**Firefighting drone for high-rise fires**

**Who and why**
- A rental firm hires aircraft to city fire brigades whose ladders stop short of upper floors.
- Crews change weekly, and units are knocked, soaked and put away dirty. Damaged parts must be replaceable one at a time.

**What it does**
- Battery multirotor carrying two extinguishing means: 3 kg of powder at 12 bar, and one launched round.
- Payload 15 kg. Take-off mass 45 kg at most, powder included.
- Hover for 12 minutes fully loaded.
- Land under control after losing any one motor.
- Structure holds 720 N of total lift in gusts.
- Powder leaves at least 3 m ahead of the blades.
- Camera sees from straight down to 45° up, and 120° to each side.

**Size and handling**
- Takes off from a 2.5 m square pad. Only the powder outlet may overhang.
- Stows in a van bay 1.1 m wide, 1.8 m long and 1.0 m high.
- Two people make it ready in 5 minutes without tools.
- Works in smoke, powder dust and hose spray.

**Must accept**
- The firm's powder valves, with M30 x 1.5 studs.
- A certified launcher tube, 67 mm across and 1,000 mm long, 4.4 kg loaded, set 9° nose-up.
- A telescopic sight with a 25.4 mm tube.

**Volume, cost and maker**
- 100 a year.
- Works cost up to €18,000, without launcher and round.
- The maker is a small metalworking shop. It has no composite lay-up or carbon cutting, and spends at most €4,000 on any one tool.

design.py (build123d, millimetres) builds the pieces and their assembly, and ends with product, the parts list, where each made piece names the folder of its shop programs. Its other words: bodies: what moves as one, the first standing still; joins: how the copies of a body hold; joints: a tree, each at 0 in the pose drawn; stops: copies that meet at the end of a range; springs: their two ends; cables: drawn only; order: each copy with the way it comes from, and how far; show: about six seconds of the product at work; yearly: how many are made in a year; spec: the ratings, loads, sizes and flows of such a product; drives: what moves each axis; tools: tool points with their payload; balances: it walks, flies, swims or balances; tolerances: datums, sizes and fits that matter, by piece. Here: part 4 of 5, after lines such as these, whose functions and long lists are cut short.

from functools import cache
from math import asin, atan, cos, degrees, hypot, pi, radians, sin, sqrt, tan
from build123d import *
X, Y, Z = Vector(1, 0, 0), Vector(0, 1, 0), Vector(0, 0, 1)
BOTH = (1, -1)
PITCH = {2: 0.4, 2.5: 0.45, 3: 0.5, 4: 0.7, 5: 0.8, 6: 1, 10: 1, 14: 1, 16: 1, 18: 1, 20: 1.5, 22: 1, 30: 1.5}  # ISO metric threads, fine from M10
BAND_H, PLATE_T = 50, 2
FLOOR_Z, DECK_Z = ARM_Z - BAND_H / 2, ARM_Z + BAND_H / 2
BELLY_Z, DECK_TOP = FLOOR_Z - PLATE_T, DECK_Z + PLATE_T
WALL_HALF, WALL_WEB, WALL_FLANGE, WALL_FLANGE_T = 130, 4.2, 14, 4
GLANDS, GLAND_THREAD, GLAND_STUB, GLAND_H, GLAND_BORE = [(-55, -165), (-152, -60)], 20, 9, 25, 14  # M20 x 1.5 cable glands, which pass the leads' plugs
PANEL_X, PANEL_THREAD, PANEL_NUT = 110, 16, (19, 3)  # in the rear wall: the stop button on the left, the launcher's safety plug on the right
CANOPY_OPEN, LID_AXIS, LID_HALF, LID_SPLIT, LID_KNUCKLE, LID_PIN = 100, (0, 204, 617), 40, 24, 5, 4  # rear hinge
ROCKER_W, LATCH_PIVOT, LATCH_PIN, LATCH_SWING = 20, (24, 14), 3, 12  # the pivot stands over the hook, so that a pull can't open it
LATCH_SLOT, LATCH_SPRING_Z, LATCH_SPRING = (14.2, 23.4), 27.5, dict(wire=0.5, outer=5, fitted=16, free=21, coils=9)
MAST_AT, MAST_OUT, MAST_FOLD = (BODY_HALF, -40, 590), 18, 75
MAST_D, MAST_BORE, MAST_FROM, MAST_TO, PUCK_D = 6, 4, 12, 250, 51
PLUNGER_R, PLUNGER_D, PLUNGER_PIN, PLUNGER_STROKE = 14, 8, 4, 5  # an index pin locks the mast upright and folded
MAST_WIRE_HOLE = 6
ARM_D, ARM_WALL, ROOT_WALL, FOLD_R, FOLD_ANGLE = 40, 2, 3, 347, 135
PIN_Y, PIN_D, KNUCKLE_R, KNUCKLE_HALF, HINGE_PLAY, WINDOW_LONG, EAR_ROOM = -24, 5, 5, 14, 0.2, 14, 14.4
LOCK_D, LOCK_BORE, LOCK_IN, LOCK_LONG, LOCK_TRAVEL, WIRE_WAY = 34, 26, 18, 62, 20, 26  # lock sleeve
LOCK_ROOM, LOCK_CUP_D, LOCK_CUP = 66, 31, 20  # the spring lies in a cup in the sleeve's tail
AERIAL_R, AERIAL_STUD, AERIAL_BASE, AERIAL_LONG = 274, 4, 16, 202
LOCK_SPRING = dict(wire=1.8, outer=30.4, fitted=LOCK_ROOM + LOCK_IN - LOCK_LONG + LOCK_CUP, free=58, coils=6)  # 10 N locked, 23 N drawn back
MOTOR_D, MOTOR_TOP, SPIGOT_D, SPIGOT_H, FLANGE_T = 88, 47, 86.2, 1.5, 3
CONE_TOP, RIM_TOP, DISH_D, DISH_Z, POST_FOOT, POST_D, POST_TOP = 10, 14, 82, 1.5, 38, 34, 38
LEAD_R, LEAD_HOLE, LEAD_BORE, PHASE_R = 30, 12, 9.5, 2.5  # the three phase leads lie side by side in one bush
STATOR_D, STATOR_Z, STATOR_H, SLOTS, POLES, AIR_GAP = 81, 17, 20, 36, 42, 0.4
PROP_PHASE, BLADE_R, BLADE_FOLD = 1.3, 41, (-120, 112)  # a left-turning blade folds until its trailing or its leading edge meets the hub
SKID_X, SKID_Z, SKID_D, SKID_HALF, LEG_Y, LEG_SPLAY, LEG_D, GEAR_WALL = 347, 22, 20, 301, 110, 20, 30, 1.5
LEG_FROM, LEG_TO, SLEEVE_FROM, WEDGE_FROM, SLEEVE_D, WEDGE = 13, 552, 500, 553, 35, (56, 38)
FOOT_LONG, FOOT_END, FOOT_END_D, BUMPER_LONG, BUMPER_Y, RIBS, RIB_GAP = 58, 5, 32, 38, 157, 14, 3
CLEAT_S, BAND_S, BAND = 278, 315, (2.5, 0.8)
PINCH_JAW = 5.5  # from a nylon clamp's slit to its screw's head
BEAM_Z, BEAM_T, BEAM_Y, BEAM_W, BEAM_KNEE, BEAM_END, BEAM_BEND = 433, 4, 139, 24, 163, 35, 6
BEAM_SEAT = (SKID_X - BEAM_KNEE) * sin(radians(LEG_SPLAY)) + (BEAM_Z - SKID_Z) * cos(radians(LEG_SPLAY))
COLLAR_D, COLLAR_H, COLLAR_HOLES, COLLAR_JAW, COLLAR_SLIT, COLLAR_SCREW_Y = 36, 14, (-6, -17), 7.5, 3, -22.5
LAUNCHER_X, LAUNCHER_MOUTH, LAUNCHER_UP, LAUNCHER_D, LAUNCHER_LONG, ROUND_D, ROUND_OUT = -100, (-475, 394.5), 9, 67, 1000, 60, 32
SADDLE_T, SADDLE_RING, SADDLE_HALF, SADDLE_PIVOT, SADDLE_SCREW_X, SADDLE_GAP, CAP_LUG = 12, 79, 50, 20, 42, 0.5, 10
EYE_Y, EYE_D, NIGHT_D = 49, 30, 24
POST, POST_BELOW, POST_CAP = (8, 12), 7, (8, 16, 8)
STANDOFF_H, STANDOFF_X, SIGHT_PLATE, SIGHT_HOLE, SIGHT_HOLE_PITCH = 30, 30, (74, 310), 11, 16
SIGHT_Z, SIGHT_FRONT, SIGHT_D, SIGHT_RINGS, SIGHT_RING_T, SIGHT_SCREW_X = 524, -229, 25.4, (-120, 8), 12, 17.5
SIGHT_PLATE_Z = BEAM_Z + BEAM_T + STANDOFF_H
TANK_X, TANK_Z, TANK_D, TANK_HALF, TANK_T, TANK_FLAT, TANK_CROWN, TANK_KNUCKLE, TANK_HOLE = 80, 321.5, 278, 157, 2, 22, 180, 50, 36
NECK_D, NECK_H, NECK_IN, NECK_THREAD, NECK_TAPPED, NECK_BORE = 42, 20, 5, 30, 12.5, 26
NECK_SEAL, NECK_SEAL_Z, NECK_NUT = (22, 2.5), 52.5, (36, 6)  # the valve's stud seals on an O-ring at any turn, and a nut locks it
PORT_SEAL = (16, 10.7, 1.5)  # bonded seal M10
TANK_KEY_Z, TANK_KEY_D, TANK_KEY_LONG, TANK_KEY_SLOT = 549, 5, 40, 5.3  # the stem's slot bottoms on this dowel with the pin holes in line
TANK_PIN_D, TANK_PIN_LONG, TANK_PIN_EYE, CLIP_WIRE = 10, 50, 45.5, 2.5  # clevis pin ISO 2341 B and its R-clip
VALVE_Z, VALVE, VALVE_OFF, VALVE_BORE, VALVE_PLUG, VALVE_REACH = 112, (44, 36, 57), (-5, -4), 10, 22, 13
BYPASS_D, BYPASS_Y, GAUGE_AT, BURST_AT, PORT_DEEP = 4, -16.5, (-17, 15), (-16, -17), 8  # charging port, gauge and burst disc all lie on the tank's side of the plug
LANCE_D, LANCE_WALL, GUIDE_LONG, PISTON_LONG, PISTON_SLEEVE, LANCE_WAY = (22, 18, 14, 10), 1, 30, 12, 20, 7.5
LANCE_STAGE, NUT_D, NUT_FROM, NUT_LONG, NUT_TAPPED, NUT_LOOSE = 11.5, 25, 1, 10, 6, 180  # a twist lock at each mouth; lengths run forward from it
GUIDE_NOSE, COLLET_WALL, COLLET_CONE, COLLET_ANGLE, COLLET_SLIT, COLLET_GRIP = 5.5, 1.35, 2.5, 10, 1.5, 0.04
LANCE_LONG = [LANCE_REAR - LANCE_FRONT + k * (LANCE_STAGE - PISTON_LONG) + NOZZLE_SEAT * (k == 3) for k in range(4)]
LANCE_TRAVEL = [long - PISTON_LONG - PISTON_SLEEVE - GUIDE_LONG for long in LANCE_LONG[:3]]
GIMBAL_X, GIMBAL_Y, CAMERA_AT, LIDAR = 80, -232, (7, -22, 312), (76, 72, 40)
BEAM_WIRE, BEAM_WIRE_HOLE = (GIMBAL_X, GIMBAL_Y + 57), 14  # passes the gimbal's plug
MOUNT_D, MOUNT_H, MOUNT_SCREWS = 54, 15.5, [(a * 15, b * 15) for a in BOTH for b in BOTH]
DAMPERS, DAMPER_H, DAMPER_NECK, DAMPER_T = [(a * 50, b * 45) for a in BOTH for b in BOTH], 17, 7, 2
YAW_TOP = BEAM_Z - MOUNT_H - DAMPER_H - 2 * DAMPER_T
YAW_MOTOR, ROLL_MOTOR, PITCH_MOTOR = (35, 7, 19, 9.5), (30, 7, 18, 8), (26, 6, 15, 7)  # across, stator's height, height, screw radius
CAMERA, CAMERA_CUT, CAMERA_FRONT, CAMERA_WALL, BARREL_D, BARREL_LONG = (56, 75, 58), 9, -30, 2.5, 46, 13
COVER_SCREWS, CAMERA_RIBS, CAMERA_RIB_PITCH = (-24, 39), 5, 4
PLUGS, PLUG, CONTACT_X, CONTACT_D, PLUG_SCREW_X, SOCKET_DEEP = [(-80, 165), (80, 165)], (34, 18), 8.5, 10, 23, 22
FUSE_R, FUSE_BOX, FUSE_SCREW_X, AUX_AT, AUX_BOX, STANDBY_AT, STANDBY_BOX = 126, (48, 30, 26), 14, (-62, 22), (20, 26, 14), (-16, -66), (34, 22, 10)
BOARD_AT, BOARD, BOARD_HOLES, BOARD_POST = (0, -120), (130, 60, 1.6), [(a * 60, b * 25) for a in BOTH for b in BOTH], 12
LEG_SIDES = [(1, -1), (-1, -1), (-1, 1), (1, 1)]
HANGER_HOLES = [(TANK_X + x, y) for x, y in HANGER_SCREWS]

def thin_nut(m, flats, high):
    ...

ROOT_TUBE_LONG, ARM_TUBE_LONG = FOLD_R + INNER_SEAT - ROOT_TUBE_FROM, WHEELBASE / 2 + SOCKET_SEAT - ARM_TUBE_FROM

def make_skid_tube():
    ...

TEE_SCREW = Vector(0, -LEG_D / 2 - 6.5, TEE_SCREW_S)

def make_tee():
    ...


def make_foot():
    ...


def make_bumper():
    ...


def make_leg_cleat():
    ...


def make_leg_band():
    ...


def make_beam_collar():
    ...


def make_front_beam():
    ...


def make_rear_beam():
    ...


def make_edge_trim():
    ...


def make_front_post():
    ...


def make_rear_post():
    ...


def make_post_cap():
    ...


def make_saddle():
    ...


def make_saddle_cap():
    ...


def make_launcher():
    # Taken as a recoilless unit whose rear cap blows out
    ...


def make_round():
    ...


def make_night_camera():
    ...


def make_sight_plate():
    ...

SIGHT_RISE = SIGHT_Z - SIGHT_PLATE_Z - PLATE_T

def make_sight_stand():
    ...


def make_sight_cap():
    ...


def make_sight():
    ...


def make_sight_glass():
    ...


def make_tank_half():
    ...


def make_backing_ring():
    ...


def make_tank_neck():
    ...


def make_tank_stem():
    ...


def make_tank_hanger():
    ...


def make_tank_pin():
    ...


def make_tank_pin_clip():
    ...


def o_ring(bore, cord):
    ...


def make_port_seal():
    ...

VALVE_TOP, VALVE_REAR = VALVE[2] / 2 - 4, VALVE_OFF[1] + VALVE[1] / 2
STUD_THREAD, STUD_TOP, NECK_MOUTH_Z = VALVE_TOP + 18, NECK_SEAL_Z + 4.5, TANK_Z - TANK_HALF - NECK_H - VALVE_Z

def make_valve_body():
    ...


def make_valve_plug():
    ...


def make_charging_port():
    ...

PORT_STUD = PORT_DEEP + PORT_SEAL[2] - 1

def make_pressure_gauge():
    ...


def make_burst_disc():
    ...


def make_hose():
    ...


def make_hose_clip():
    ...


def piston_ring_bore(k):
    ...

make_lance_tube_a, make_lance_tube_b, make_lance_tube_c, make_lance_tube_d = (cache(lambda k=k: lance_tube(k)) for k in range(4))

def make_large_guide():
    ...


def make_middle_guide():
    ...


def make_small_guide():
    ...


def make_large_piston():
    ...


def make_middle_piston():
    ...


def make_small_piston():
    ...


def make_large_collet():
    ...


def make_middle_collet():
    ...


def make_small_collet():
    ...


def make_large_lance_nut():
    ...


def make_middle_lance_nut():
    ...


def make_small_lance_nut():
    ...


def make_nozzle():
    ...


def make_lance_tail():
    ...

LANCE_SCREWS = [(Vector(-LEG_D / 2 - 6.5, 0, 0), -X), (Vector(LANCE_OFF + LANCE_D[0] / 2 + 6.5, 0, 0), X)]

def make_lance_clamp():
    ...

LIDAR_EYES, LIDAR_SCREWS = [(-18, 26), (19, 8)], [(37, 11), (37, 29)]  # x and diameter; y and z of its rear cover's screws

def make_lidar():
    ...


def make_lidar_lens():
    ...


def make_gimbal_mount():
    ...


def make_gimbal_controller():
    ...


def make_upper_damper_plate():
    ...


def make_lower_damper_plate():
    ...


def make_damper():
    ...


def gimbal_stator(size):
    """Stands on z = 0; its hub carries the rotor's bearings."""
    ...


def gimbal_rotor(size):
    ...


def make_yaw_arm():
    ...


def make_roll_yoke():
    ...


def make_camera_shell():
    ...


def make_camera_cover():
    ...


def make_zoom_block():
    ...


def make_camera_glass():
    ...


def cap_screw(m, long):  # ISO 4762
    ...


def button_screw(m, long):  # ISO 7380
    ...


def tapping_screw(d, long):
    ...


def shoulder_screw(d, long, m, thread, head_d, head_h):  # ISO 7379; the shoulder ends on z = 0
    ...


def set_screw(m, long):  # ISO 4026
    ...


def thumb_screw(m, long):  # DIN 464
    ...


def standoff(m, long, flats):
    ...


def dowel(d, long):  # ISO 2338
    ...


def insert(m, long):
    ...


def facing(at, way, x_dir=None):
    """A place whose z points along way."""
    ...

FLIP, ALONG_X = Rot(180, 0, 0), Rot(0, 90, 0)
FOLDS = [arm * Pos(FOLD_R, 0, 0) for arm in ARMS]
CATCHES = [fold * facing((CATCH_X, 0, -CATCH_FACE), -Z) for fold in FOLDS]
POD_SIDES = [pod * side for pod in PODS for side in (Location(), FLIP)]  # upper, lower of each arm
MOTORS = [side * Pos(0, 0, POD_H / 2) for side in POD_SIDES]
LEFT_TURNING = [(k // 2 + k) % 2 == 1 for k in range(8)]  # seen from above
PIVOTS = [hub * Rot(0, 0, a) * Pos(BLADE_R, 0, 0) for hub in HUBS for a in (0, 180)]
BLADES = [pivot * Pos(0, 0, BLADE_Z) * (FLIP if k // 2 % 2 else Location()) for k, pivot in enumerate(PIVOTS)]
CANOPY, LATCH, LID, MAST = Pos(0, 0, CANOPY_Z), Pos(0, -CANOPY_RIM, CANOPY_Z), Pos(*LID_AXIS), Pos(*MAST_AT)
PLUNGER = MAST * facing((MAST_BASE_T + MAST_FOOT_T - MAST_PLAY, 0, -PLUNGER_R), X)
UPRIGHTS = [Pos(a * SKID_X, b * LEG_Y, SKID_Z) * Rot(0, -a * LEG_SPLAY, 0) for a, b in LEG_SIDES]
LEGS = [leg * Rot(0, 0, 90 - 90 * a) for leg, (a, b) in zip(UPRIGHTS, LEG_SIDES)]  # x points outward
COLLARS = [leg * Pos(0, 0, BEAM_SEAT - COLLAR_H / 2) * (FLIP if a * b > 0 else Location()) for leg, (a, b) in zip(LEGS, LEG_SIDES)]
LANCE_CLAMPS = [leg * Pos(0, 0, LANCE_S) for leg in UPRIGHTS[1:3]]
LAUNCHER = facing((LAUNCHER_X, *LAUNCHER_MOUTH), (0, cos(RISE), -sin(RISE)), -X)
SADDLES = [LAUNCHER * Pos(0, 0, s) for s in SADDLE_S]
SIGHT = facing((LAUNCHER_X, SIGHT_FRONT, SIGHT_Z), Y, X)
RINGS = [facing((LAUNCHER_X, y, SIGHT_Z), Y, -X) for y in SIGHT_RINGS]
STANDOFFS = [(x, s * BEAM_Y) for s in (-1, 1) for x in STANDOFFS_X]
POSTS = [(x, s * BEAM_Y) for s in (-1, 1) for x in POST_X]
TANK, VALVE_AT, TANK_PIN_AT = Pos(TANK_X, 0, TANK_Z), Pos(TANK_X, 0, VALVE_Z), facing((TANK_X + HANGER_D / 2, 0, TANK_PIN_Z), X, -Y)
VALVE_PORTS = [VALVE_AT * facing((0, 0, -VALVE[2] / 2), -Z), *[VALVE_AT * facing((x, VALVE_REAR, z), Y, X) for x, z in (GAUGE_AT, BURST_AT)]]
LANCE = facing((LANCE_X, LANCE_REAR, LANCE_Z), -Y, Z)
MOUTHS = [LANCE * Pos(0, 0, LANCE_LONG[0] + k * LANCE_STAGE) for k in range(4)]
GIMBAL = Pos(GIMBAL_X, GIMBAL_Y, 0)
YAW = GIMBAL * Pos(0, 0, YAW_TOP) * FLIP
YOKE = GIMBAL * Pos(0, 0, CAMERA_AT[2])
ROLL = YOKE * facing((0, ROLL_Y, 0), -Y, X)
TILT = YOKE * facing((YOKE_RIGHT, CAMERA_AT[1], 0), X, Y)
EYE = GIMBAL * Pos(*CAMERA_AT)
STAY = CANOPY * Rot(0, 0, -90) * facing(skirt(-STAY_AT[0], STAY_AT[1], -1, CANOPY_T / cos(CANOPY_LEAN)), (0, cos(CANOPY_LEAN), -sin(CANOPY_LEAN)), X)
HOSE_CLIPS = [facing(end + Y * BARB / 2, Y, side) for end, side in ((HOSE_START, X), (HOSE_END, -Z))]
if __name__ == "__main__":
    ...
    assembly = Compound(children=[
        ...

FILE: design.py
        *[leg * Pos(0, 0, CLEAT_S) * make_leg_cleat() for leg in LEGS],  # Leg cleat
        *[leg * Pos(0, 0, BAND_S) * make_leg_band() for leg in UPRIGHTS[::3]],  # Leg band
        *[leg * make_tee() for leg in UPRIGHTS],  # Tee
        *[leg * facing(TEE_SCREW - X * PINCH_JAW, -X) * tapping_screw(2.9, 13) for leg in UPRIGHTS],  # Tee screw
        *[facing((s * SKID_X, -SKID_HALF, SKID_Z), Y) * make_skid_tube() for s in BOTH],  # Skid tube
        *[facing((a * SKID_X, b * BUMPER_Y, SKID_Z), Y, X) * make_bumper() for a, b in LEG_SIDES],  # Bumper
        *[facing((a * SKID_X, b * (SKID_HALF + FOOT_END - FOOT_LONG / 2), SKID_Z), -b * Y, X) * make_foot() for a, b in LEG_SIDES],  # Foot
        *[collar * make_beam_collar() for collar in COLLARS],  # Beam collar
        *[collar * facing((COLLAR_JAW, COLLAR_SCREW_Y, 0), X) * cap_screw(3, 16) for collar in COLLARS],  # Collar screw
        Pos(0, 0, BEAM_Z) * make_front_beam(),  # Front beam-1
        Pos(0, 0, BEAM_Z) * make_rear_beam(),  # Rear beam-1
        *[Pos(TANK_X, 0, BEAM_Z) * Rot(0, 0, a) * make_edge_trim() for a in (-90, 90)],  # Edge trim
        *[leg * Pos(x, a * b * (BEAM_Y - LEG_Y), BEAM_SEAT + BEAM_T) * button_screw(4, 12) for leg, (a, b) in zip(LEGS, LEG_SIDES) for x in COLLAR_HOLES],  # Beam screw
        *[Pos(*at, BEAM_Z) * make_front_post() for at in POSTS[:2]],  # Front post
        *[Pos(*at, BEAM_Z) * make_rear_post() for at in POSTS[2:]],  # Rear post
        *[Pos(*at, BEAM_Z + BEAM_T) * make_post_cap() for at in POSTS],  # Post cap
        *[Pos(*at, BEAM_Z + BEAM_T + POST_CAP[2]) * button_screw(4, 20) for at in POSTS],  # Post screw
        *[saddle * make_saddle() for saddle in SADDLES],  # Saddle
        *[saddle * make_saddle_cap() for saddle in SADDLES],  # Saddle cap
        *[saddle * facing((-SADDLE_HALF - POST[0], SADDLE_PIVOT, 0), -X) * cap_screw(4, 16) for saddle in SADDLES],  # Saddle pivot screw
        *[saddle * facing((SADDLE_HALF + POST[0], SADDLE_PIVOT, 0), X) * thumb_screw(4, 16) for saddle in SADDLES],  # Saddle knob
        *[saddle * facing((s * SADDLE_SCREW_X, -CAP_LUG, 0), -Y) * cap_screw(4, 20) for saddle in SADDLES for s in BOTH],  # Saddle screw
        LAUNCHER * make_launcher(),  # Launcher-1
        LAUNCHER * Pos(0, 0, -ROUND_OUT) * make_round(),  # Extinguishing round-1
        SADDLES[0] * Pos(0, EYE_Y, 0) * make_night_camera(),  # Night camera-1
        SADDLES[0] * facing((EYE_D / 2, EYE_Y, 0), X) * set_screw(3, 3),  # Camera set screw-1
        *[Pos(*at, BEAM_Z + BEAM_T) * standoff(4, STANDOFF_H, 7) for at in STANDOFFS],  # Sight standoff
        *[facing((*at, z), way) * button_screw(4, 10) for z, way in ((BEAM_Z, -Z), (SIGHT_PLATE_Z + PLATE_T, Z)) for at in STANDOFFS],  # Standoff screw
        Pos(LAUNCHER_X, 0, SIGHT_PLATE_Z) * make_sight_plate(),  # Sight plate-1
        *[ring * make_sight_stand() for ring in RINGS],  # Sight stand
        *[ring * make_sight_cap() for ring in RINGS],  # Sight cap
        *[ring * facing((s * 6, -SIGHT_RISE - PLATE_T, 0), -Y) * button_screw(3, 8) for ring in RINGS for s in BOTH],  # Stand screw
        *[ring * facing((s * SIGHT_SCREW_X, 6, 0), Y) * cap_screw(3, 12) for ring in RINGS for s in BOTH],  # Sight screw
        SIGHT * make_sight(),  # Sight-1
        SIGHT * make_sight_glass(),  # Sight glass-1
        Pos(TANK_X, 0, BELLY_Z) * make_tank_hanger(),  # Tank hanger-1
        *[Pos(*at, FLOOR_Z) * button_screw(4, 10) for at in HANGER_HOLES],  # Hanger screw
        facing((TANK_X, -TANK_KEY_LONG / 2, TANK_KEY_Z), Y) * dowel(TANK_KEY_D, TANK_KEY_LONG),  # Tank key-1
        TANK_PIN_AT * make_tank_pin(),  # Tank pin-1
        TANK_PIN_AT * Pos(0, 0, -TANK_PIN_EYE) * make_tank_pin_clip(),  # Tank pin clip-1
        *[TANK * side * make_tank_half() for side in (Location(), FLIP)],  # Tank half
        TANK * make_backing_ring(),  # Backing ring-1
        TANK * Pos(0, 0, TANK_HALF) * make_tank_stem(),  # Tank stem-1
        TANK * FLIP * Pos(0, 0, TANK_HALF) * make_tank_neck(),  # Tank neck-1
        VALVE_AT * Pos(0, 0, NECK_SEAL_Z) * o_ring(*NECK_SEAL),  # Neck seal-1
        VALVE_AT * Pos(0, 0, NECK_MOUTH_Z - NECK_NUT[1]) * thin_nut(NECK_THREAD, *NECK_NUT),  # Neck nut-1
        VALVE_AT * make_valve_body(),  # Valve body-1
        VALVE_AT * make_valve_plug(),  # Valve plug-1
        *[port * make_port_seal() for port in VALVE_PORTS],  # Port seal
        VALVE_AT * Pos(0, 0, -VALVE[2] / 2 - PORT_SEAL[2]) * make_charging_port(),  # Charging port-1
        VALVE_PORTS[1] * Pos(0, 0, PORT_SEAL[2]) * make_pressure_gauge(),  # Pressure gauge-1
        VALVE_PORTS[2] * Pos(0, 0, PORT_SEAL[2]) * make_burst_disc(),  # Burst disc-1
        Location() * make_hose(),  # Hose-1
        *[place * make_hose_clip() for place in HOSE_CLIPS],  # Hose clip
        *[place * make_lance_clamp() for place in LANCE_CLAMPS],  # Lance clamp
        *[place * facing(at + way * PINCH_JAW, way) * tapping_screw(2.9, 13) for place in LANCE_CLAMPS for (at, _), way in zip(LANCE_SCREWS, (-Y, Z))],  # Lance clamp screw
        LANCE * make_lance_tail(),  # Lance tail-1
        LANCE * make_lance_tube_a(),  # Outer lance tube-1
        LANCE * Pos(0, 0, PISTON_LONG) * make_lance_tube_b(),  # Second lance tube-1
        LANCE * Pos(0, 0, 2 * PISTON_LONG) * make_lance_tube_c(),  # Third lance tube-1
        LANCE * Pos(0, 0, 3 * PISTON_LONG) * make_lance_tube_d(),  # Inner lance tube-1
        LANCE * make_large_piston(),  # Large piston-1
        LANCE * Pos(0, 0, PISTON_LONG) * make_middle_piston(),  # Middle piston-1
        LANCE * Pos(0, 0, 2 * PISTON_LONG) * make_small_piston(),  # Small piston-1
        LANCE * Pos(0, 0, 6) * o_ring(piston_ring_bore(1), 1.5),  # Large piston ring-1
        LANCE * Pos(0, 0, PISTON_LONG + 6) * o_ring(piston_ring_bore(2), 1.5),  # Middle piston ring-1
        LANCE * Pos(0, 0, 2 * PISTON_LONG + 6) * o_ring(piston_ring_bore(3), 1.5),  # Small piston ring-1
        MOUTHS[0] * make_large_guide(),  # Large guide-1
        MOUTHS[0] * make_large_collet(),  # Large collet-1
        MOUTHS[0] * make_large_lance_nut(),  # Large lance nut-1

        MOUTHS[1] * make_middle_guide(),  # Middle guide-1
        MOUTHS[1] * make_middle_collet(),  # Middle collet-1
        MOUTHS[1] * make_middle_lance_nut(),  # Middle lance nut-1
        MOUTHS[2] * make_small_guide(),  # Small guide-1
        MOUTHS[2] * make_small_collet(),  # Small collet-1
        MOUTHS[2] * make_small_lance_nut(),  # Small lance nut-1
        MOUTHS[3] * make_nozzle(),  # Nozzle-1
        GIMBAL * Pos(0, 0, BEAM_Z + BEAM_T) * make_lidar(),  # Lidar-1
        GIMBAL * facing((LIDAR_EYES[0][0], 10 - LIDAR[1] / 2, BEAM_Z + BEAM_T + LIDAR[2] / 2), -Y) * make_lidar_lens(),  # Lidar lens-1
        GIMBAL * Pos(0, 0, BEAM_Z - MOUNT_H) * make_gimbal_mount(),  # Gimbal mount-1
        GIMBAL * Pos(0, 0, BEAM_Z - MOUNT_H + 2) * make_gimbal_controller(),  # Gimbal controller-1
        GIMBAL * Pos(0, 0, BEAM_Z - MOUNT_H - DAMPER_T) * make_upper_damper_plate(),  # Upper damper plate-1
        *[GIMBAL * facing((*at, BEAM_Z - MOUNT_H - DAMPER_T), -Z) * button_screw(3, 30) for at in MOUNT_SCREWS],  # Mount screw
        *[GIMBAL * Pos(*at, YAW_TOP + DAMPER_T + DAMPER_H / 2) * make_damper() for at in DAMPERS],  # Damper
        GIMBAL * Pos(0, 0, YAW_TOP) * make_lower_damper_plate(),  # Lower damper plate-1
        YAW * gimbal_stator(YAW_MOTOR),  # Yaw stator-1
        YAW * gimbal_rotor(YAW_MOTOR),  # Yaw rotor-1
        GIMBAL * Pos(0, 0, YAW_TOP - YAW_MOTOR[2]) * make_yaw_arm(),  # Yaw arm-1
        ROLL * gimbal_stator(ROLL_MOTOR),  # Roll stator-1
        ROLL * gimbal_rotor(ROLL_MOTOR),  # Roll rotor-1
        YOKE * make_roll_yoke(),  # Roll yoke-1
        TILT * gimbal_stator(PITCH_MOTOR),  # Pitch stator-1
        TILT * gimbal_rotor(PITCH_MOTOR),  # Pitch rotor-1
        *[place * facing((s * size[3], 0, z), way) * button_screw(2.5, 6) for place, size, z, way in ((YAW, YAW_MOTOR, -DAMPER_T, -Z), (TILT, PITCH_MOTOR, PITCH_MOTOR[2] + CAMERA_WALL, Z)) for s in BOTH],  # Short gimbal screw
        *[place * facing((s * size[3], 0, z), way) * button_screw(2.5, 8) for place, size, z, way in ((YAW, YAW_MOTOR, YAW_MOTOR[2] + 4, Z), (ROLL, ROLL_MOTOR, -4, -Z), (ROLL, ROLL_MOTOR, ROLL_MOTOR[2] + 4, Z), (TILT, PITCH_MOTOR, -4, -Z)) for s in BOTH],  # Long gimbal screw
        EYE * make_camera_shell(),  # Camera shell-1
        EYE * make_camera_cover(),  # Camera cover-1
        *[EYE * facing((CAMERA[0] / 2 - 2, y, 0), X) * tapping_screw(2.2, 6.5) for y in COVER_SCREWS],  # Cover screw
        EYE * facing((CAMERA[0] / 2, 0, 0), X) * insert(3, 6),  # Pitch insert-1
        EYE * facing((CAMERA[0] / 2, 0, 0), X) * shoulder_screw(4, 6, 3, 7, 7, 3),  # Pitch pivot-1
        EYE * make_zoom_block(),  # Zoom block-1
        EYE * facing((0, CAMERA_FRONT - BARREL_LONG + 7, 0), -Y) * make_camera_glass(),  # Camera glass-1
    ])


# ---------------------------------------------------------------- product
def point(place, x=0, y=0, z=0):
    return (place * Pos(x, y, z)).position


def way(place, direction):
    return point(place, *direction) - place.position


def plain(vector):
    return [round(v, 3) for v in vector]


def copies(name, k=0, per=1):
    """The copies of a piece that belong to the k-th of several like units."""
    return [f"{name}-{k * per + n + 1}" for n in range(per)]


def one(*names, k=0):
    return [f"{name}-{k + 1}" for name in names]


def blade_copy(k):
    hand = LEFT_TURNING[k // 2]
    return f"{'Left' if hand else 'Right'}-turning blade-{sum(LEFT_TURNING[n // 2] == hand for n in range(k + 1))}"


def lens_copy(k):
    return f"{'Green' if k < 4 else 'Red'} lens-{k % 4 + 1}"


def made(name, material, finish, **more):
    return {name: {"folder": name.lower().replace(" ", "_").replace("-", "_"), "material": material, "finish": finish, **more}}


def bought(name, what, finish, grams, material=None, **more):
    return {name: {"bought": what, "finish": finish, "grams": grams, **({"material": material} if material else {}), **more}}


def thread(male, m, start, end):
    return {"male": male, "d": m, "pitch": PITCH[m], "from": plain(start), "to": plain(end)}


def carbon(name, d, wall_t, long, more=""):
    return bought(name, f"carbon fibre tube {d} x {d - 2 * wall_t:g} x {long:g}{more}", CARBON, round(3.14 * (d - wall_t) * wall_t * long * 1.55e-3), "carbon fibre")


def gimbal_motor(axis, size, grams):
    d, _, high, r = size
    what = f"brushless gimbal motor {d} x {high}, 12 V 3 W, with bearings, magnetic encoder and slip ring"
    return {**bought(f"{axis} stator", what, BLACK, grams / 2, "aluminium", threads=[thread(False, 2.5, (s * r, 0, 0), (s * r, 0, 5)) for s in BOTH]),
            **bought(f"{axis} rotor", what, BLACK, grams / 2, "aluminium", threads=[thread(False, 2.5, (s * r, 0, high), (s * r, 0, high - 5)) for s in BOTH])}


AL, HARD_AL, SHEET_AL, STAINLESS, BRASS = "aluminium 6061-T6", "aluminium 7075-T6", "aluminium 5052-H32", "stainless steel 303", "brass C360"
BLACK, NYLON, CARBON, RED, TANK_RED, COPPER_TONE = "#303032 anodised", "#2c2c2e plastic", "#38383a plastic", "#f01c1c plastic", "#b81414 paint", "#c8845c anodised"
MOTOR_UNIT = "frameless brushless outrunner motor 8120: wound stator with 36 slots and 42 magnets, 100 KV, 48 V 80 A peak"
VALVE_UNIT = ("quarter-turn powder valve with adjustable M30 x 1.5 stud, 13 mm hose barb, charging, gauge and burst disc ports on its inlet side, "
              "and two-wire gear motor actuator 12 V 6 W that returns it to shut without supply, 25 bar")
AERIAL_UNIT = "rod antenna 2.4 and 5.8 GHz, 200 long, with M6 stud"
PLUNGER_UNIT = "spring index plunger with plain 8 mm body, pin 4, stroke 5, stainless"
SAFETY_UNIT = "sealed two-pole panel socket M16 x 1, 5 A, with push-pull shorting plug"
LAUNCHER_UNIT = "certified launcher tube 67 x 1000 with sealed ABC powder extinguishing round"
SIGHT_UNIT, LIDAR_UNIT = "telescopic sight 3-9 x 40, 25.4 tube, with video pick-up 12 V", "lidar rangefinder 100 m, 12 V 3 W"
# Every screw in metal is set with medium threadlocker
SCREWS = {"ISO7380 M4x10": ["Root screw", "Spacer screw", "Leg socket screw", "Standoff screw", "Hanger screw"], "ISO7380 M3x6": ["Wall screw", "Board screw", "Fuse holder screw", "Pod key screw"],
          "ISO7380 M3x10": ["Fixed leaf screw"], "ISO7380 M3x8": ["Mast bracket screw", "Socket screw", "Stand screw"], "ISO7380 M5x8": ["Lug screw"], "ISO7380 M4x30": ["Centre screw"],
          "ISO7380 M4x12": ["Beam screw"], "ISO7380 M4x20": ["Post screw"], "ISO7380 M3x30": ["Mount screw"], "ISO7380 M2.5x6": ["Short gimbal screw"], "ISO7380 M2.5x8": ["Long gimbal screw"],
          "ISO4762 M3x12": ["Pod screw", "Sight screw", "Knob screw"], "ISO4026 M3x3": ["Camera set screw"], "ISO4762 M3x16": ["Collar screw"], "ISO4762 M3x5": ["Controller screw"], "ISO4762 M3x10": ["Motor screw", "Hub screw"],
          "ISO4762 M4x16": ["Saddle pivot screw"], "ISO4762 M4x20": ["Saddle screw"], "TAPPING 2.2x6.5": ["Latch screw", "Cover screw"],
          "TAPPING 2.9x9.5": ["Canopy leaf screw", "Carrier screw"], "TAPPING 2.9x13": ["Tee screw", "Lance clamp screw", "Bar screw"]}
LANCE_TUBES = ["Outer lance tube", "Second lance tube", "Third lance tube", "Inner lance tube"]
SIZES = ["Large", "Middle", "Small"]

pieces = {name: {"bought": size, "finish": "blackened steel"} for size, names in SCREWS.items() for name in names}
for entry in [
    *[made(name, HARD_AL, BLACK) for name in ("Bottom plate", "Deck", "Inner hinge", "Outer hinge", "Hub", "Hub strap", "Sight plate", "Upper damper plate", "Lower damper plate")],
    *[made(name, "aluminium 6063-T6", BLACK) for name in ("Band wall", "Mast wall", "Hinge wall")],
    *[made(name, AL, BLACK) for name in ("Root block", "Root tube", "Pod", "Motor base", "Bearing spacer", "Bell cap", "Leg socket", "Beam collar", "Front post", "Rear post", "Post cap", "Saddle", "Saddle cap", "Sight stand", "Sight cap", "Tank hanger")],
    *[made(name, SHEET_AL, BLACK) for name in ("Battery tray", "Front beam", "Rear beam")],
    *[made(name, "PA12", NYLON) for name in ("Latch frame", "Latch rocker", "Fixed leaf", "Canopy leaf", "Stay anchor", "Mast bracket", "Mast foot", "Bus carrier", "Tee", "Leg cleat", "Lance clamp",
                                            "Gimbal mount", "Yaw arm", "Roll yoke", "Camera shell", "Camera cover")],
    made("Lock sleeve", STAINLESS, "#3a3a3c paint"), made("Lock knob", STAINLESS, "stainless steel"),
    *[made(name, "stainless steel 420", "stainless steel") for name in ("Hinge pin", "Motor shaft")],
    *[made(name, "stainless steel 304", "stainless steel") for name in ("Lock spring", "Latch spring")],
    *[made(f"{size} piston", BRASS, "brass") for size in SIZES], *[made(f"{size} collet", "PA12", NYLON, flexible=True) for size in SIZES],
    *[made(f"{size} guide", BRASS, "brass", threads=[thread(True, m, (0, 0, 0), (0, 0, GUIDE_NOSE))]) for size, m in zip(SIZES, LANCE_D)],
    *[made(f"{size} lance nut", AL, COPPER_TONE, threads=[thread(False, m, (0, 0, NUT_FROM), (0, 0, NUT_FROM + NUT_TAPPED))]) for size, m in zip(SIZES, LANCE_D)],
    made("Nozzle", AL, COPPER_TONE), made("Lance tail", BRASS, "copper"),
    made("Canopy", "ASA", RED), *[made(name, "foam", "black foam") for name in ("Gasket", "Battery pad", "Tray cushion", "Foam mount")],
    made("Bus bar", "copper", "tin"), made("Flux ring", "mild steel S235", "#303032 paint"),
    bought("Blade washer", "nylon shim washer 15 x 21 x 1, DIN 988 sizes, black", "black plastic", 0.2, "PA6"),
    bought("Wave washer", "wave spring washer 8 x 14 x 0.15, for 8 mm shaft, 25 N", "bright steel", 0.12, "spring steel", flexible=True),
    *[bought(f"{hand}-turning blade", f"carbon fibre folding propeller blade 35.4 x 14 inch, {turn_way}, bushed 6 mm eye, matched to one master within 5 g mm", "#48484a plastic", 66, "carbon fibre") for hand, turn_way in (("Left", "CCW"), ("Right", "CW"))],
    made("Foot", "rubber EPDM", "#3c3c3e rubber"), made("Bumper", "rubber EPDM", "#3c3c3e rubber"),
    made("Tank half", "structural steel S355", TANK_RED), made("Tank stem", "mild steel S235", TANK_RED), made("Tank neck", "mild steel S235", TANK_RED), made("Backing ring", "mild steel S235", "steel"),
    made("Payload board", "FR4", "green"), made("Lamp board", "FR4", "white"),
    {f"{colour} lens": {"folder": "lens", "material": "PC", "finish": f"{tint} plastic"} for colour, tint in (("Green", "#14f028"), ("Red", "#f01414"))},
    carbon("Arm tube", ARM_D, ARM_WALL, round(ARM_TUBE_LONG), ", cross-drilled"), carbon("Leg tube", LEG_D, GEAR_WALL, LEG_TO - LEG_FROM), carbon("Skid tube", SKID_D, GEAR_WALL, 2 * SKID_HALF), carbon("Mast tube", MAST_D, 1, MAST_TO - MAST_FROM),
    *[carbon(name, LANCE_D[k], LANCE_WALL, LANCE_LONG[k], ", telescopic grade: high modulus, ground outside and mandrel bore to 0.05") for k, name in enumerate(LANCE_TUBES)],
    *[{f"{size} piston ring": {"bought": f"ORING {piston_ring_bore(k):g}x1.5"}} for k, size in enumerate(SIZES, 1)],
    {"Port screw": {"bought": "ISO7380 M5x5", "finish": "stainless steel"}, "Pin clip": {"bought": "DIN6799 4"}, "Latch pin": {"bought": "ISO2338 3x30"}, "Canopy pin": {"bought": "ISO2338 4x80"},
     "Tube dowel": {"bought": "ISO2338 3x6"}, "Tank key": {"bought": "ISO2338 5x40"}, "Neck seal": {"bought": "ORING 22x2.5"},
     "Mast insert": {"bought": "INSERT M5x10"}, "Pitch insert": {"bought": "INSERT M3x6"}, "Bearing outer ring": {"bought": "BEARING 6901"}, "Bearing inner ring": {"bought": "BEARING 6901"}},  # order the bearings as 6901-2RS, clearance C3
    *[bought(name, f"hexagon standoff M{m} x {long}, female-female, aluminium", BLACK, grams, "aluminium", threads=[thread(False, m, (0, 0, 0), (0, 0, long))])
      for name, m, long, grams in (("Spacer", 4, BAND_H, 4), ("Sight standoff", 4, STANDOFF_H, 2.5), ("Board post", 3, BOARD_POST, 0.6))],
    bought("Blade bolt", "shoulder screw 6 x 12, M5, ISO 7379, 12.9", "blackened steel", 6.5, "alloy steel 12.9", threads=[thread(True, 5, (0, 0, 0), (0, 0, -9.5))]),
    bought("Pitch pivot", "shoulder screw 4 x 6, M3, 12.9", "blackened steel", 1.7, "alloy steel 12.9", threads=[thread(True, 3, (0, 0, 0), (0, 0, -7))]),
    bought("Mast pivot", "shoulder screw 6 x 16, M5, ISO 7379, 12.9", "blackened steel", 7.4, "alloy steel 12.9", threads=[thread(True, 5, (0, 0, 0), (0, 0, -9.5))]),
    bought("Saddle knob", "knurled thumb screw M4 x 16, with collar, head 16 x 9.5", "blackened steel", 9, STAINLESS, threads=[thread(True, 4, (0, 0, 0), (0, 0, -16))]),
    bought("Mast plunger", PLUNGER_UNIT, "blackened steel", 5, STAINLESS), bought("Mast plunger pin", PLUNGER_UNIT, "blackened steel", 9, STAINLESS),
    bought("Catch plunger", PLUNGER_UNIT, "blackened steel", 5, STAINLESS), bought("Catch pin", PLUNGER_UNIT, "blackened steel", 9, STAINLESS),
    *[bought(name, f"slit push-in rubber cable bush for a {d} mm hole in a {t:g} mm panel", "black rubber", grams, "rubber") for name, d, t, grams in (
        ("Mast bush", MAST_WIRE_HOLE, WALL_WEB, 0.3), ("Beam bush", BEAM_WIRE_HOLE, BEAM_T, 1.1), ("Motor bush", LEAD_HOLE, DISH_Z + SPIGOT_H, 0.8))],
    bought("Damper", "rubber gimbal damper ball 14 x 17, 100 g", "black rubber", 2, "rubber"),
    bought("Edge trim", "EPDM U-channel edge trim for 4 mm plate, 7 x 8.5 x 145", "black rubber", 6, "rubber EPDM"),
    bought("Cable gland", "cable gland M20 x 1.5 with a slit seal for up to four 3 mm leads, nylon, IP68", NYLON, 10, "PA6", threads=[thread(True, GLAND_THREAD, (0, 0, 0), (0, 0, -GLAND_STUB))]),
    *[bought(name, f"thin locknut M{m} x {PITCH[m]:g}, {stuff}", finish, grams, stuff, threads=[thread(False, m, (0, 0, 0), (0, 0, high))]) for name, m, high, stuff, finish, grams in (
        ("Gland nut", GLAND_THREAD, 6, "PA6", NYLON, 1.8), ("Panel nut", PANEL_THREAD, PANEL_NUT[1], "brass", "nickel", 2.8), ("Neck nut", NECK_THREAD, NECK_NUT[1], "brass", "nickel", 21))],
    bought("Stop button", "latching mushroom stop button M16 x 1, one break contact 24 V 1 A, IP65", RED, 16, "PA6", threads=[thread(True, PANEL_THREAD, (0, 0, 0), (0, 0, -12))]),
    bought("Safety socket", SAFETY_UNIT, "nickel", 18, "brass", threads=[thread(True, PANEL_THREAD, (0, 0, 0), (0, 0, -11))]), bought("Safety plug", SAFETY_UNIT, RED, 5, "PA6"),
    bought("Tank pin", "clevis pin ISO2341 B 10 x 50, 3.2 mm cross hole, zinc-plated", "zinc steel", 38, "free-cutting steel"),
    bought("Tank pin clip", "R-clip 2.5 mm, for 9 to 13 mm pin, DIN11024, stainless A2", "stainless steel", 4.1, "spring steel", flexible=True),
    bought("Port seal", "bonded seal M10, 10.7 x 16 x 1.5, nitrile, 400 bar", "zinc steel", 1, "steel"),
    bought("Hose clip", "worm-drive hose clip 12 to 20, band 9 wide, DIN 3017, stainless", "stainless steel", 12, "stainless steel 304"),
    bought("Hose", "braided powder hose 13 x 18, 20 bar, least bend radius 75", "#77777a rubber", 160, "rubber NBR"),
    bought("Battery strap", "hook-and-loop battery strap 25 wide", "black fabric", 14, "fabric", flexible=True),
    bought("Leg band", "cable tie 2.5 x 160, black nylon, 80 N", "#55555a plastic", 0.4, "PA6", flexible=True),
    bought("Battery pack", "smart lithium polymer battery 6S 22.8 V 16 Ah 25C, with protection board and its solid-state switch, enable input, isolated CAN gauge, 350 A fuse and thermistor", "#2a2f3a plastic", 1900),
    bought("Battery socket", "anti-spark panel socket, two 10 mm contacts and four signal pins, 250 A, 400 A peak", "#e0a010 plastic", 45, "PA6", threads=[thread(False, 3, (s * PLUG_SCREW_X, 0, 0), (s * PLUG_SCREW_X, 0, 8)) for s in BOTH]),
    bought("Battery plug", "anti-spark plug, two 10 mm contacts and four signal pins, 250 A, 400 A peak", "#e0a010 plastic", 40, "PA6"),
    bought("Cable lug", "tubular cable lug 16 mm2, M5", "tin", 8, "copper"), bought("Battery lug", "tubular cable lug 25 mm2, M5", "tin", 12, "copper"),
    bought("Fuse holder", "two-way fuse holder with two bolt-down fuses 80 A 58 V", NYLON, 45, threads=[thread(False, 3, (s * FUSE_SCREW_X, 0, 0), (s * FUSE_SCREW_X, 0, 6)) for s in BOTH]),
    bought("Auxiliary fuse holder", "two-way fuse holder with blade fuses 5 A and 2 A 58 V", NYLON, 10),
    bought("Standby converter", "potted step-down converter 60 V to 5 V 3 A", BLACK, 15),
    bought("Flight controller", "flight controller 5 V 3 W with inertial sensors and barometer, two diode-joined supply inputs, 8 motor outputs", BLACK, 80),
    bought("Radio", "2.4 and 5.8 GHz control and video radio, 12 V 6 W", BLACK, 70),
    bought("Satellite receiver", "satellite receiver with compass, 5 V 0.5 W", NYLON, 35, "ABS"),
    bought("Antenna base", AERIAL_UNIT, "#14141c plastic", 5, "ABS", threads=[thread(True, 6, (0, 0, 0), (0, 0, AERIAL_STUD))]), bought("Antenna rod", AERIAL_UNIT, "#14141c plastic", 13, "ABS"),
    bought("Speed controller", "potted brushless speed controller 80 A, 6 to 12 cells, with 12 V lamp output", BLACK, 90),
    bought("Stator", MOTOR_UNIT, "copper", 275), bought("Magnets", MOTOR_UNIT, "nickel", 62),
    bought("Launcher", LAUNCHER_UNIT, "#1c1c1e paint", 1400), bought("Extinguishing round", LAUNCHER_UNIT, "#d8d8da paint", 3000),
    bought("Night camera", "low-light bullet camera 24 x 60, 12 V 1 W", BLACK, 45),
    bought("Sight", SIGHT_UNIT, BLACK, 580), bought("Sight glass", SIGHT_UNIT, "clear", 10, "glass"),
    bought("Lidar", LIDAR_UNIT, BLACK, 240, threads=[thread(False, 3, (*at, 0), (*at, 10)) for at in MOUNT_SCREWS]), bought("Lidar lens", LIDAR_UNIT, "#202226 glass", 4, "glass"),
    bought("Valve body", VALVE_UNIT, "#28282a paint", 620, "brass",
           threads=[thread(True, NECK_THREAD, (0, 0, VALVE_TOP), (0, 0, STUD_THREAD)), thread(False, 10, (0, 0, -VALVE[2] / 2), (0, 0, 10 - VALVE[2] / 2)),
                    *[thread(False, 10, (x, VALVE_REAR, z), (x, VALVE_REAR - PORT_DEEP, z)) for x, z in (GAUGE_AT, BURST_AT)]]),
    bought("Valve plug", VALVE_UNIT, "stainless steel", 75, "stainless steel 304"),
    bought("Charging port", "nitrogen charging valve with cap, M10 x 1", "chrome", 50, "brass", threads=[thread(True, 10, (0, 0, 0), (0, 0, 10))]),
    bought("Pressure gauge", "extinguisher pressure gauge 23 mm, 0 to 28 bar, M10 x 1, with powder filter", "chrome", 16, "brass", threads=[thread(True, 10, (0, 0, 0), (0, 0, -PORT_STUD))]),
    bought("Burst disc", "burst disc plug M10 x 1, opens at 22 bar", "brass", 13, "brass", threads=[thread(True, 10, (0, 0, 0), (0, 0, -PORT_STUD))]),
    bought("Gimbal controller", "three-axis gimbal controller 12 V 2 W", "#20402a plastic", 12),
    bought("Zoom block", "30x zoom camera block 12 MP with inertial sensor, 12 V 4 W", BLACK, 130), bought("Camera glass", "coated front lens 32", "clear", 7, "glass"),
    gimbal_motor("Yaw", YAW_MOTOR, 48), gimbal_motor("Roll", ROLL_MOTOR, 36), gimbal_motor("Pitch", PITCH_MOTOR, 24),
]:
    pieces.update(entry)

CORNERS = ["front left", "front right", "rear right", "rear left"]
ARM_BODY, LOCK_BODY = [f"{c} arm" for c in CORNERS], [f"{c} lock" for c in CORNERS]
ROTOR_BODY = [f"{c} {level} rotor" for c in CORNERS for level in ("upper", "lower")]
BLADE_BODY = [f"{rotor[:-6]} blade {n}" for rotor in ROTOR_BODY for n in "ab"]
LANCE_BODY = ["frame", "second section", "third section", "inner section"]

bodies = {"frame": []}
joins, joints, stops, springs, drives = [], [], [], [], []


def joint(name, kind, on, moves, at, axis, **more):
    joints.append({"name": name, "type": kind, "on": on, "moves": moves, "at": plain(at), "axis": plain(axis), **more})


def stop(name, at, *between):
    stops.append({"joint": name, "at": at, "between": list(between)})


STOWED = 15  # the folded blades lie this far out from their arm
for i, (corner, fold) in enumerate(zip(CORNERS, FOLDS)):
    arm, lock, catch = ARM_BODY[i], LOCK_BODY[i], f"{corner} catch"
    bodies[arm] = one("Outer hinge", "Hinge pin", "Pin clip", "Lock spring", "Port screw", "Catch plunger", "Arm tube", "Pod", "Pod key screw", k=i) + copies("Pod screw", i, 4) + copies("Tube dowel", 4 + i, 2)
    bodies[lock] = one("Lock sleeve", "Lock knob", "Knob screw", k=i)
    bodies[catch] = one("Catch pin", k=i)
    joins += [[*one("Root tube", "Root block", k=i), "glue"], [*one("Root tube", "Inner hinge", k=i), "glue"], [*one("Arm tube", "Outer hinge", k=i), "glue"], [*one("Pod", "Arm tube", k=i), "clamp"], [*one("Catch plunger", "Outer hinge", k=i), "glue"],
              *[[pin, *one(half, k=i), "glue"] for half, k in (("Inner hinge", i), ("Outer hinge", 4 + i)) for pin in copies("Tube dowel", k, 2)], [f"Tube dowel-{17 + i}", *one("Root block", k=i), "glue"]]
    stowed = {catch: PLUNGER_STROKE, f"{corner} lock": LOCK_TRAVEL}
    for k in (2 * i, 2 * i + 1):
        stowed[ROTOR_BODY[k]] = -STOWED
        for n in (2 * k, 2 * k + 1):
            stowed[BLADE_BODY[n]] = 90 if way(PIVOTS[n], X).dot(way(fold, Y)) > 0 else -90
    joint(f"{corner} fold", "hinge", "frame", arm, point(fold, 0, PIN_Y), -Z, range=[0, FOLD_ANGLE], after=stowed, holds_by=one("Lock sleeve", "Inner hinge", k=i))
    joint(f"{corner} lock", "slide", arm, lock, point(fold), way(fold, X), range=[0, LOCK_TRAVEL], after={catch: PLUNGER_STROKE})
    joint(catch, "slide", arm, catch, point(CATCHES[i]), -Z, range=[0, PLUNGER_STROKE])
    for at in (0, FOLD_ANGLE):
        stop(f"{corner} fold", at, *one("Outer hinge", "Inner hinge", k=i))
    stop(f"{corner} lock", 0, *one("Lock sleeve", "Inner hinge", k=i))
    stop(f"{corner} lock", LOCK_TRAVEL, *one("Lock knob", "Outer hinge", k=i))
    for at in (0, PLUNGER_STROKE):
        stop(catch, at, *one("Catch pin", "Catch plunger", k=i))
    springs.append({"copy": f"Lock spring-{i + 1}", "from": [arm, plain(point(fold, LOCK_ROOM))], "to": [lock, plain(point(fold, LOCK_ROOM - LOCK_SPRING["fitted"]))]})

for k, rotor in enumerate(ROTOR_BODY):
    arm = ARM_BODY[k // 2]
    bodies[arm] += one("Lamp board", "Speed controller", "Motor base", "Motor bush", "Stator", k=k) + [lens_copy(k)] + copies("Controller screw", k, 2) + copies("Motor screw", k, 4) + copies("Bearing outer ring", k, 2)
    bodies[rotor] = one("Motor shaft", "Bearing spacer", "Bell cap", "Flux ring", "Magnets", "Hub", "Hub strap", "Centre screw", k=k) + copies("Bearing inner ring", k, 2) + copies("Hub screw", k, 4) + copies("Blade bolt", k, 2) + copies("Wave washer", k, 2)
    joins += [[*one("Stator", "Motor base", k=k), "glue"], [*one("Motor bush", "Motor base", k=k), "snap"], [*one("Magnets", "Flux ring", k=k), "glue"], [*one("Bell cap", "Flux ring", k=k), "glue"], [*one("Motor shaft", "Bell cap", k=k), "press"],
              [f"Lamp board-{k + 1}", f"Pod-{k // 2 + 1}", "glue"], [lens_copy(k), f"Pod-{k // 2 + 1}", "glue"],  # lamp and lens lie in silicone, which a knife frees
              *[[ring, f"Motor base-{k + 1}", "glue"] for ring in copies("Bearing outer ring", k, 2)], *[[ring, f"Motor shaft-{k + 1}", "press"] for ring in copies("Bearing inner ring", k, 2)]]
    joint(rotor, "hinge", arm, rotor, point(MOTORS[k], z=STATOR_Z), Z)
    drives.append({"joint": rotor, "by": one("Stator", "Magnets", k=k), "rated": 2.9, "peak": 7.6, "speed": 4560 * 6})  # 0.095 N m/A at 30 and 80 A
    for n in (2 * k, 2 * k + 1):
        bodies[BLADE_BODY[n]] = [blade_copy(n), *copies("Blade washer", n, 2)]
        joins += [[washer, blade_copy(n), "glue"] for washer in copies("Blade washer", n, 2)]
        ends = sorted(end if LEFT_TURNING[k] else -end for end in BLADE_FOLD)
        joint(BLADE_BODY[n], "hinge", rotor, BLADE_BODY[n], point(BLADES[n]), Z, range=ends, holds_by=[f"Wave washer-{n + 1}", blade_copy(n)])  # their own spin pulls them straight
        for at in ends:
            stop(BLADE_BODY[n], at, blade_copy(n), f"Hub-{k + 1}")

bodies["canopy"] = one("Canopy", "Latch frame", "Latch pin", "Latch spring", "Canopy leaf", "Stay anchor") + copies("Latch screw", 0, 4) + copies("Canopy leaf screw", 0, 2)
bodies["latch"] = one("Latch rocker")
bodies["mast"] = one("Mast foot", "Mast plunger", "Mast tube", "Satellite receiver")
bodies["mast pin"] = one("Mast plunger pin")
bodies["valve plug"] = one("Valve plug")
bodies["yaw arm"] = one("Yaw rotor", "Yaw arm", "Roll stator") + copies("Long gimbal screw", 0, 4)
bodies["roll yoke"] = one("Roll rotor", "Roll yoke", "Pitch stator") + copies("Long gimbal screw", 1, 4)
bodies["camera"] = one("Pitch rotor", "Camera shell", "Camera cover", "Pitch insert", "Pitch pivot", "Zoom block", "Camera glass") + copies("Short gimbal screw", 1, 2) + copies("Cover screw", 0, 2)
joint("mast", "hinge", "frame", "mast", point(MAST, MAST_OUT), X, range=[0, MAST_FOLD], after={"mast pin": PLUNGER_STROKE}, holds_by=one("Mast plunger pin", "Mast bracket"))
joint("mast pin", "slide", "mast", "mast pin", point(PLUNGER), X, range=[0, PLUNGER_STROKE])
joint("canopy", "hinge", "frame", "canopy", LID_AXIS, -X, range=[0, CANOPY_OPEN], after={"mast": MAST_FOLD, "latch": LATCH_SWING}, holds_by=one("Latch rocker", "Deck"))
joint("latch", "hinge", "canopy", "latch", point(LATCH, 0, *LATCH_PIVOT), -X, range=[0, LATCH_SWING])
joint("valve", "hinge", "frame", "valve plug", point(VALVE_AT), X, range=[0, 90])
joint("gimbal yaw", "hinge", "frame", "yaw arm", point(YAW), Z, range=[-150, 150])
joint("gimbal roll", "hinge", "yaw arm", "roll yoke", point(ROLL), Y, range=[-40, 40])  # the operator commands 10 each way; the rest levels the camera in a bank
joint("gimbal pitch", "hinge", "roll yoke", "camera", point(TILT), -X, range=[-110, 60])
for at in (0, MAST_FOLD):
    stop("mast", at, *one("Mast foot", "Mast bracket"))
for at in (0, PLUNGER_STROKE):
    stop("mast pin", at, *one("Mast plunger pin", "Mast plunger"))
for at in (0, LATCH_SWING):
    stop("latch", at, *one("Latch rocker", "Latch frame"))
stop("canopy", CANOPY_OPEN, *one("Canopy leaf", "Fixed leaf"))
springs.append({"copy": "Latch spring-1", "from": ["canopy", plain(point(LATCH, 0, 22, LATCH_SPRING_Z))], "to": ["latch", plain(point(LATCH, 0, 22 - LATCH_SPRING["fitted"], LATCH_SPRING_Z))]})
drives += [{"joint": "valve", "by": one("Valve body", "Valve plug"), "rated": 2, "peak": 3, "speed": 90},
           *[{"joint": f"gimbal {axis.lower()}", "by": one(f"{axis} stator", f"{axis} rotor"), "rated": rated, "peak": 2 * rated, "speed": 180} for axis, rated in (("Yaw", 0.05), ("Roll", 0.035), ("Pitch", 0.02))]]  # direct drives at 3 W; the operator slews at 30 degrees a second

LANCE_LOCKS = [f"{section} lock" for section in LANCE_BODY[1:]]
bodies.update({section: [] for section in LANCE_BODY[1:]})
for k, size in enumerate(SIZES, 1):  # each section is drawn out by hand before take-off, and held at any length by its twist lock
    section, outer, lock = LANCE_BODY[k], LANCE_BODY[k - 1], LANCE_LOCKS[k - 1]
    bodies[section] += one(LANCE_TUBES[k], f"{size} piston", f"{size} piston ring") + one("Nozzle") * (k == 3)
    bodies[outer] += one(f"{size} guide", f"{size} collet")
    bodies[lock] = one(f"{size} lance nut")
    joins += [[*one(f"{size} piston", LANCE_TUBES[k]), "glue"], [*one(f"{size} guide", LANCE_TUBES[k - 1]), "glue"]]
    free = 360 * (LANCE_STAGE - NUT_LONG) / PITCH[LANCE_D[k - 1]]
    joint(lock, "screw", outer, lock, point(MOUTHS[k - 1]), -Y, pitch=PITCH[LANCE_D[k - 1]], range=[0, free])
    stop(lock, 0, *one(f"{size} lance nut", f"{size} collet"))
    stop(lock, free, *one(f"{size} lance nut", f"{SIZES[k]} lance nut" if k < 3 else "Nozzle"))
    joint(section, "slide", outer, section, point(LANCE), -Y, range=[0, LANCE_TRAVEL[k - 1]], after={lock: NUT_LOOSE}, holds_by=one(f"{size} collet", LANCE_TUBES[k]))
    stop(section, 0, *one(f"{size} piston", f"{SIZES[k - 2]} piston" if k > 1 else "Lance tail"))
    stop(section, LANCE_TRAVEL[k - 1], *one(f"{size} piston", f"{size} guide"))

for i in range(4):
    skid = f"Skid tube-{1 if LEG_SIDES[i][0] > 0 else 2}"
    joins += [[*one("Leg tube", "Leg socket", k=i), "glue"], [*one("Leg cleat", "Leg tube", k=i), "glue"], [*one("Tee", "Leg tube", k=i), "clamp"], [*one("Beam collar", "Leg tube", k=i), "clamp"],
              [f"Tee-{i + 1}", skid, "glue"], [f"Foot-{i + 1}", skid, "glue"], [f"Bumper-{i + 1}", skid, "glue"],
              [f"Damper-{i + 1}", "Upper damper plate-1", "snap"], [f"Damper-{i + 1}", "Lower damper plate-1", "snap"]]
for i in range(2):
    joins += [[f"Lance clamp-{i + 1}", f"Leg tube-{i + 2}", "clamp"], [f"Lance clamp-{i + 1}", "Outer lance tube-1", "clamp"], [f"Saddle cap-{i + 1}", "Launcher-1", "clamp"], [f"Sight cap-{i + 1}", "Sight-1", "clamp"],
              [f"Leg band-{i + 1}", f"Leg tube-{3 * i + 1}", "tie"], [f"Foam mount-{i + 1}", "Bottom plate-1", "glue"], [f"Hose clip-{i + 1}", "Hose-1", "clamp"], ["Hose-1", ("Valve body-1", "Lance tail-1")[i], "clamp"],
              [*one("Battery plug", "Battery socket", k=i), "press"],  # its sprung contacts hold it, and it pulls out by hand
              [f"Battery strap-{i + 1}", "Battery tray-1", "tie"]]  # looped through the slots and closed on its hook-and-loop face
joins += [[*one(a, b), how] for a, b, how in (
    ("Gasket", "Deck", "glue"), ("Mast bush", "Mast wall", "snap"), ("Beam bush", "Front beam", "snap"), ("Battery pad", "Battery tray", "glue"), ("Latch pin", "Latch frame", "glue"), ("Canopy pin", "Fixed leaf", "glue"),
    ("Mast tube", "Mast foot", "glue"), ("Satellite receiver", "Mast tube", "glue"), ("Flight controller", "Foam mount", "glue"), ("Stay anchor", "Canopy", "glue"), ("Tank pin clip", "Tank pin", "snap"),
    ("Tank stem", "Tank half", "weld"), ("Backing ring", "Tank half", "weld"), ("Tank key", "Tank hanger", "glue"), ("Mast plunger", "Mast foot", "glue"), ("Edge trim", "Front beam", "glue"),
    ("Auxiliary fuse holder", "Bottom plate", "glue"), ("Standby converter", "Bottom plate", "glue"), ("Lance tail", "Outer lance tube", "glue"),
    ("Nozzle", "Inner lance tube", "glue"), ("Gimbal controller", "Gimbal mount", "glue"), ("Zoom block", "Camera shell", "glue"), ("Camera glass", "Camera shell", "glue"))]
joins += [["Mast insert-1", "Mast bracket-1", "press"], ["Pitch insert-1", "Camera cover-1", "press"]]  # knurled inserts, set hot
joins += [["Sight glass-1", "Sight-1", "glue"], ["Lidar lens-1", "Lidar-1", "glue"], *[[*one("Antenna rod", "Antenna base", k=k), "glue"] for k in range(2)]]  # each comes set in its unit's housing
joins += [["Safety plug-1", "Safety socket-1", "press"]]  # its sprung contacts hold it, and it pulls out by hand
joins += [["Radio-1", "Foam mount-2", "glue"], ["Edge trim-2", "Rear beam-1", "glue"], ["Tank half-1", "Tank half-2", "weld"], ["Tank neck-1", "Tank half-2", "weld"]]  # the tank's seams are TIG welded
joins += [[cushion, "Battery tray-1", "glue"] for cushion in copies("Tray cushion", 0, 12)] + [[divider, "Battery pad-1", "glue"] for divider in copies("Tray cushion", 2, 6)]
joins += [[pack, strap, "tie"] for pack in ("Battery pack-1", "Battery pack-4") for strap in copies("Battery strap", 0, 2)]  # the straps bind all four packs down


# Order of assembly
def put(names, side=None, travel=60, place=None, **more):
    step = {"put": [names] if isinstance(names, str) else names, **more}
    return step if side is None else {**step, "from": plain(way(place, side) if place else side), "travel": travel}


def group(name, *steps):
    return {"group": name, "steps": list(steps)}


def sides(k, fold):
    """The two dowels of a hinge half."""
    return [put(pin, s * Y, 15, fold) for pin, s in zip(copies("Tube dowel", k, 2), BOTH)]


order = []
for k, motor in enumerate(MOTORS):
    races = list(zip(copies("Bearing outer ring", k, 2), copies("Bearing inner ring", k, 2)))
    order += [group(f"bell {k + 1}", put(one("Bell cap", k=k)), put(one("Flux ring", k=k), -Z, 20, motor), put(one("Magnets", k=k), -Z, 40, motor)),
              group(f"spindle {k + 1}", put(one("Motor shaft", k=k)), put(list(races[0]), Z, 60, motor), put(one("Bearing spacer", k=k), Z, 60, motor)),  # each bearing is pressed by its inner ring
              group(f"motor {k + 1}", put(one("Motor base", k=k)), put(one("Motor bush", k=k), Z, 20, motor), put(f"@spindle {k + 1}", -Z, 60, motor), put(list(races[1]), Z, 25, motor), put(one("Stator", k=k), Z, 40, motor),
                    put(f"@bell {k + 1}", Z, 50, motor))]
for i, fold in enumerate(FOLDS):
    steps = [put(one("Pod", k=i))]
    for k in (2 * i, 2 * i + 1):
        side = POD_SIDES[k]
        steps += [put(one("Lamp board", k=k), X, 20, side), put(lens_copy(k), X, 20, side), put(one("Speed controller", k=k), Z, 30, side), put(copies("Controller screw", k, 2), Z, 30, side),
                  put(f"@motor {k + 1}", Z, 20, side), put(copies("Motor screw", k, 4), Z, 60, side)]
    order += [group(f"pod {i + 1}", *steps),
              group(f"outer arm {i + 1}", put(one("Outer hinge", k=i)), put(one("Arm tube", k=i), X, 60, fold), *sides(4 + i, fold), put(one("Lock spring", k=i), -X, 80, fold), put(one("Lock sleeve", k=i), -X, 60, fold),
                    put(one("Lock knob", "Port screw", k=i), Z, 20), put(one("Knob screw", k=i), Z, 25), put(one("Catch plunger", "Catch pin", k=i), -Z, 30), put(f"@pod {i + 1}", X, 60, fold), put(one("Pod key screw", k=i), -Z, 15), put(copies("Pod screw", i, 4), Z, 30)),
              group(f"arm {i + 1}", put(one("Root block", k=i)), put(one("Root tube", k=i), X, 60, fold), put(f"Tube dowel-{17 + i}", Z, 15), put(one("Inner hinge", k=i), X, 40, fold), *sides(i, fold), put(f"@outer arm {i + 1}", X, 30, fold),
                    put(one("Hinge pin", k=i), Z), put(one("Pin clip", k=i), -Y, 15, fold))]
order += [
    group("bus", put("Bus carrier-1"), put(copies("Bus bar", 0, 2), Z), put(copies("Bar screw", 0, 4), Z), put(copies("Cable lug", 0, 8) + copies("Battery lug", 0, 4), Z), put(copies("Lug screw", 0, 12), Z)),
    group("rear wall", put("Hinge wall-1"), put(one("Stop button", "Safety socket"), Y, 40), put(copies("Panel nut", 0, 2), -Y, 40)),
    group("hanger", put("Tank hanger-1"), put("Tank key-1", Y, 50)),
    group("deck", put("Deck-1"), put(copies("Battery socket", 0, 2), Z), put(copies("Socket screw", 0, 4), -Z)),
    group("rocker", put("Latch rocker-1"), put("Latch spring-1", Y, 30)),
    group("latch", put("Latch frame-1"), put("@rocker", path=[[0, 8.5, 0], [0, 0, -60]]), put("Latch pin-1", X, 50)),
    group("canopy", put("Canopy-1"), put("@latch", Y, 30), put(copies("Latch screw", 0, 4), -Y, 20), put("Canopy leaf-1", Y, 20), put(copies("Canopy leaf screw", 0, 2), -Y, 20), put("Stay anchor-1", Z, 20, STAY)),
    group("mast", put("Mast foot-1"), put(one("Mast plunger", "Mast plunger pin"), X, 30), put("Mast tube-1", Z, 30), put("Satellite receiver-1", Z, 30)),
    group("valve", put(one("Valve body", "Valve plug")), put("Neck nut-1", Z, 40), put("Neck seal-1", Z, 20), put("Port seal-1", -Z, 20), put("Charging port-1", -Z, 20),
          put(copies("Port seal", 0, 3)[1:], Y, 30), put(one("Pressure gauge", "Burst disc"), Y, 30)),
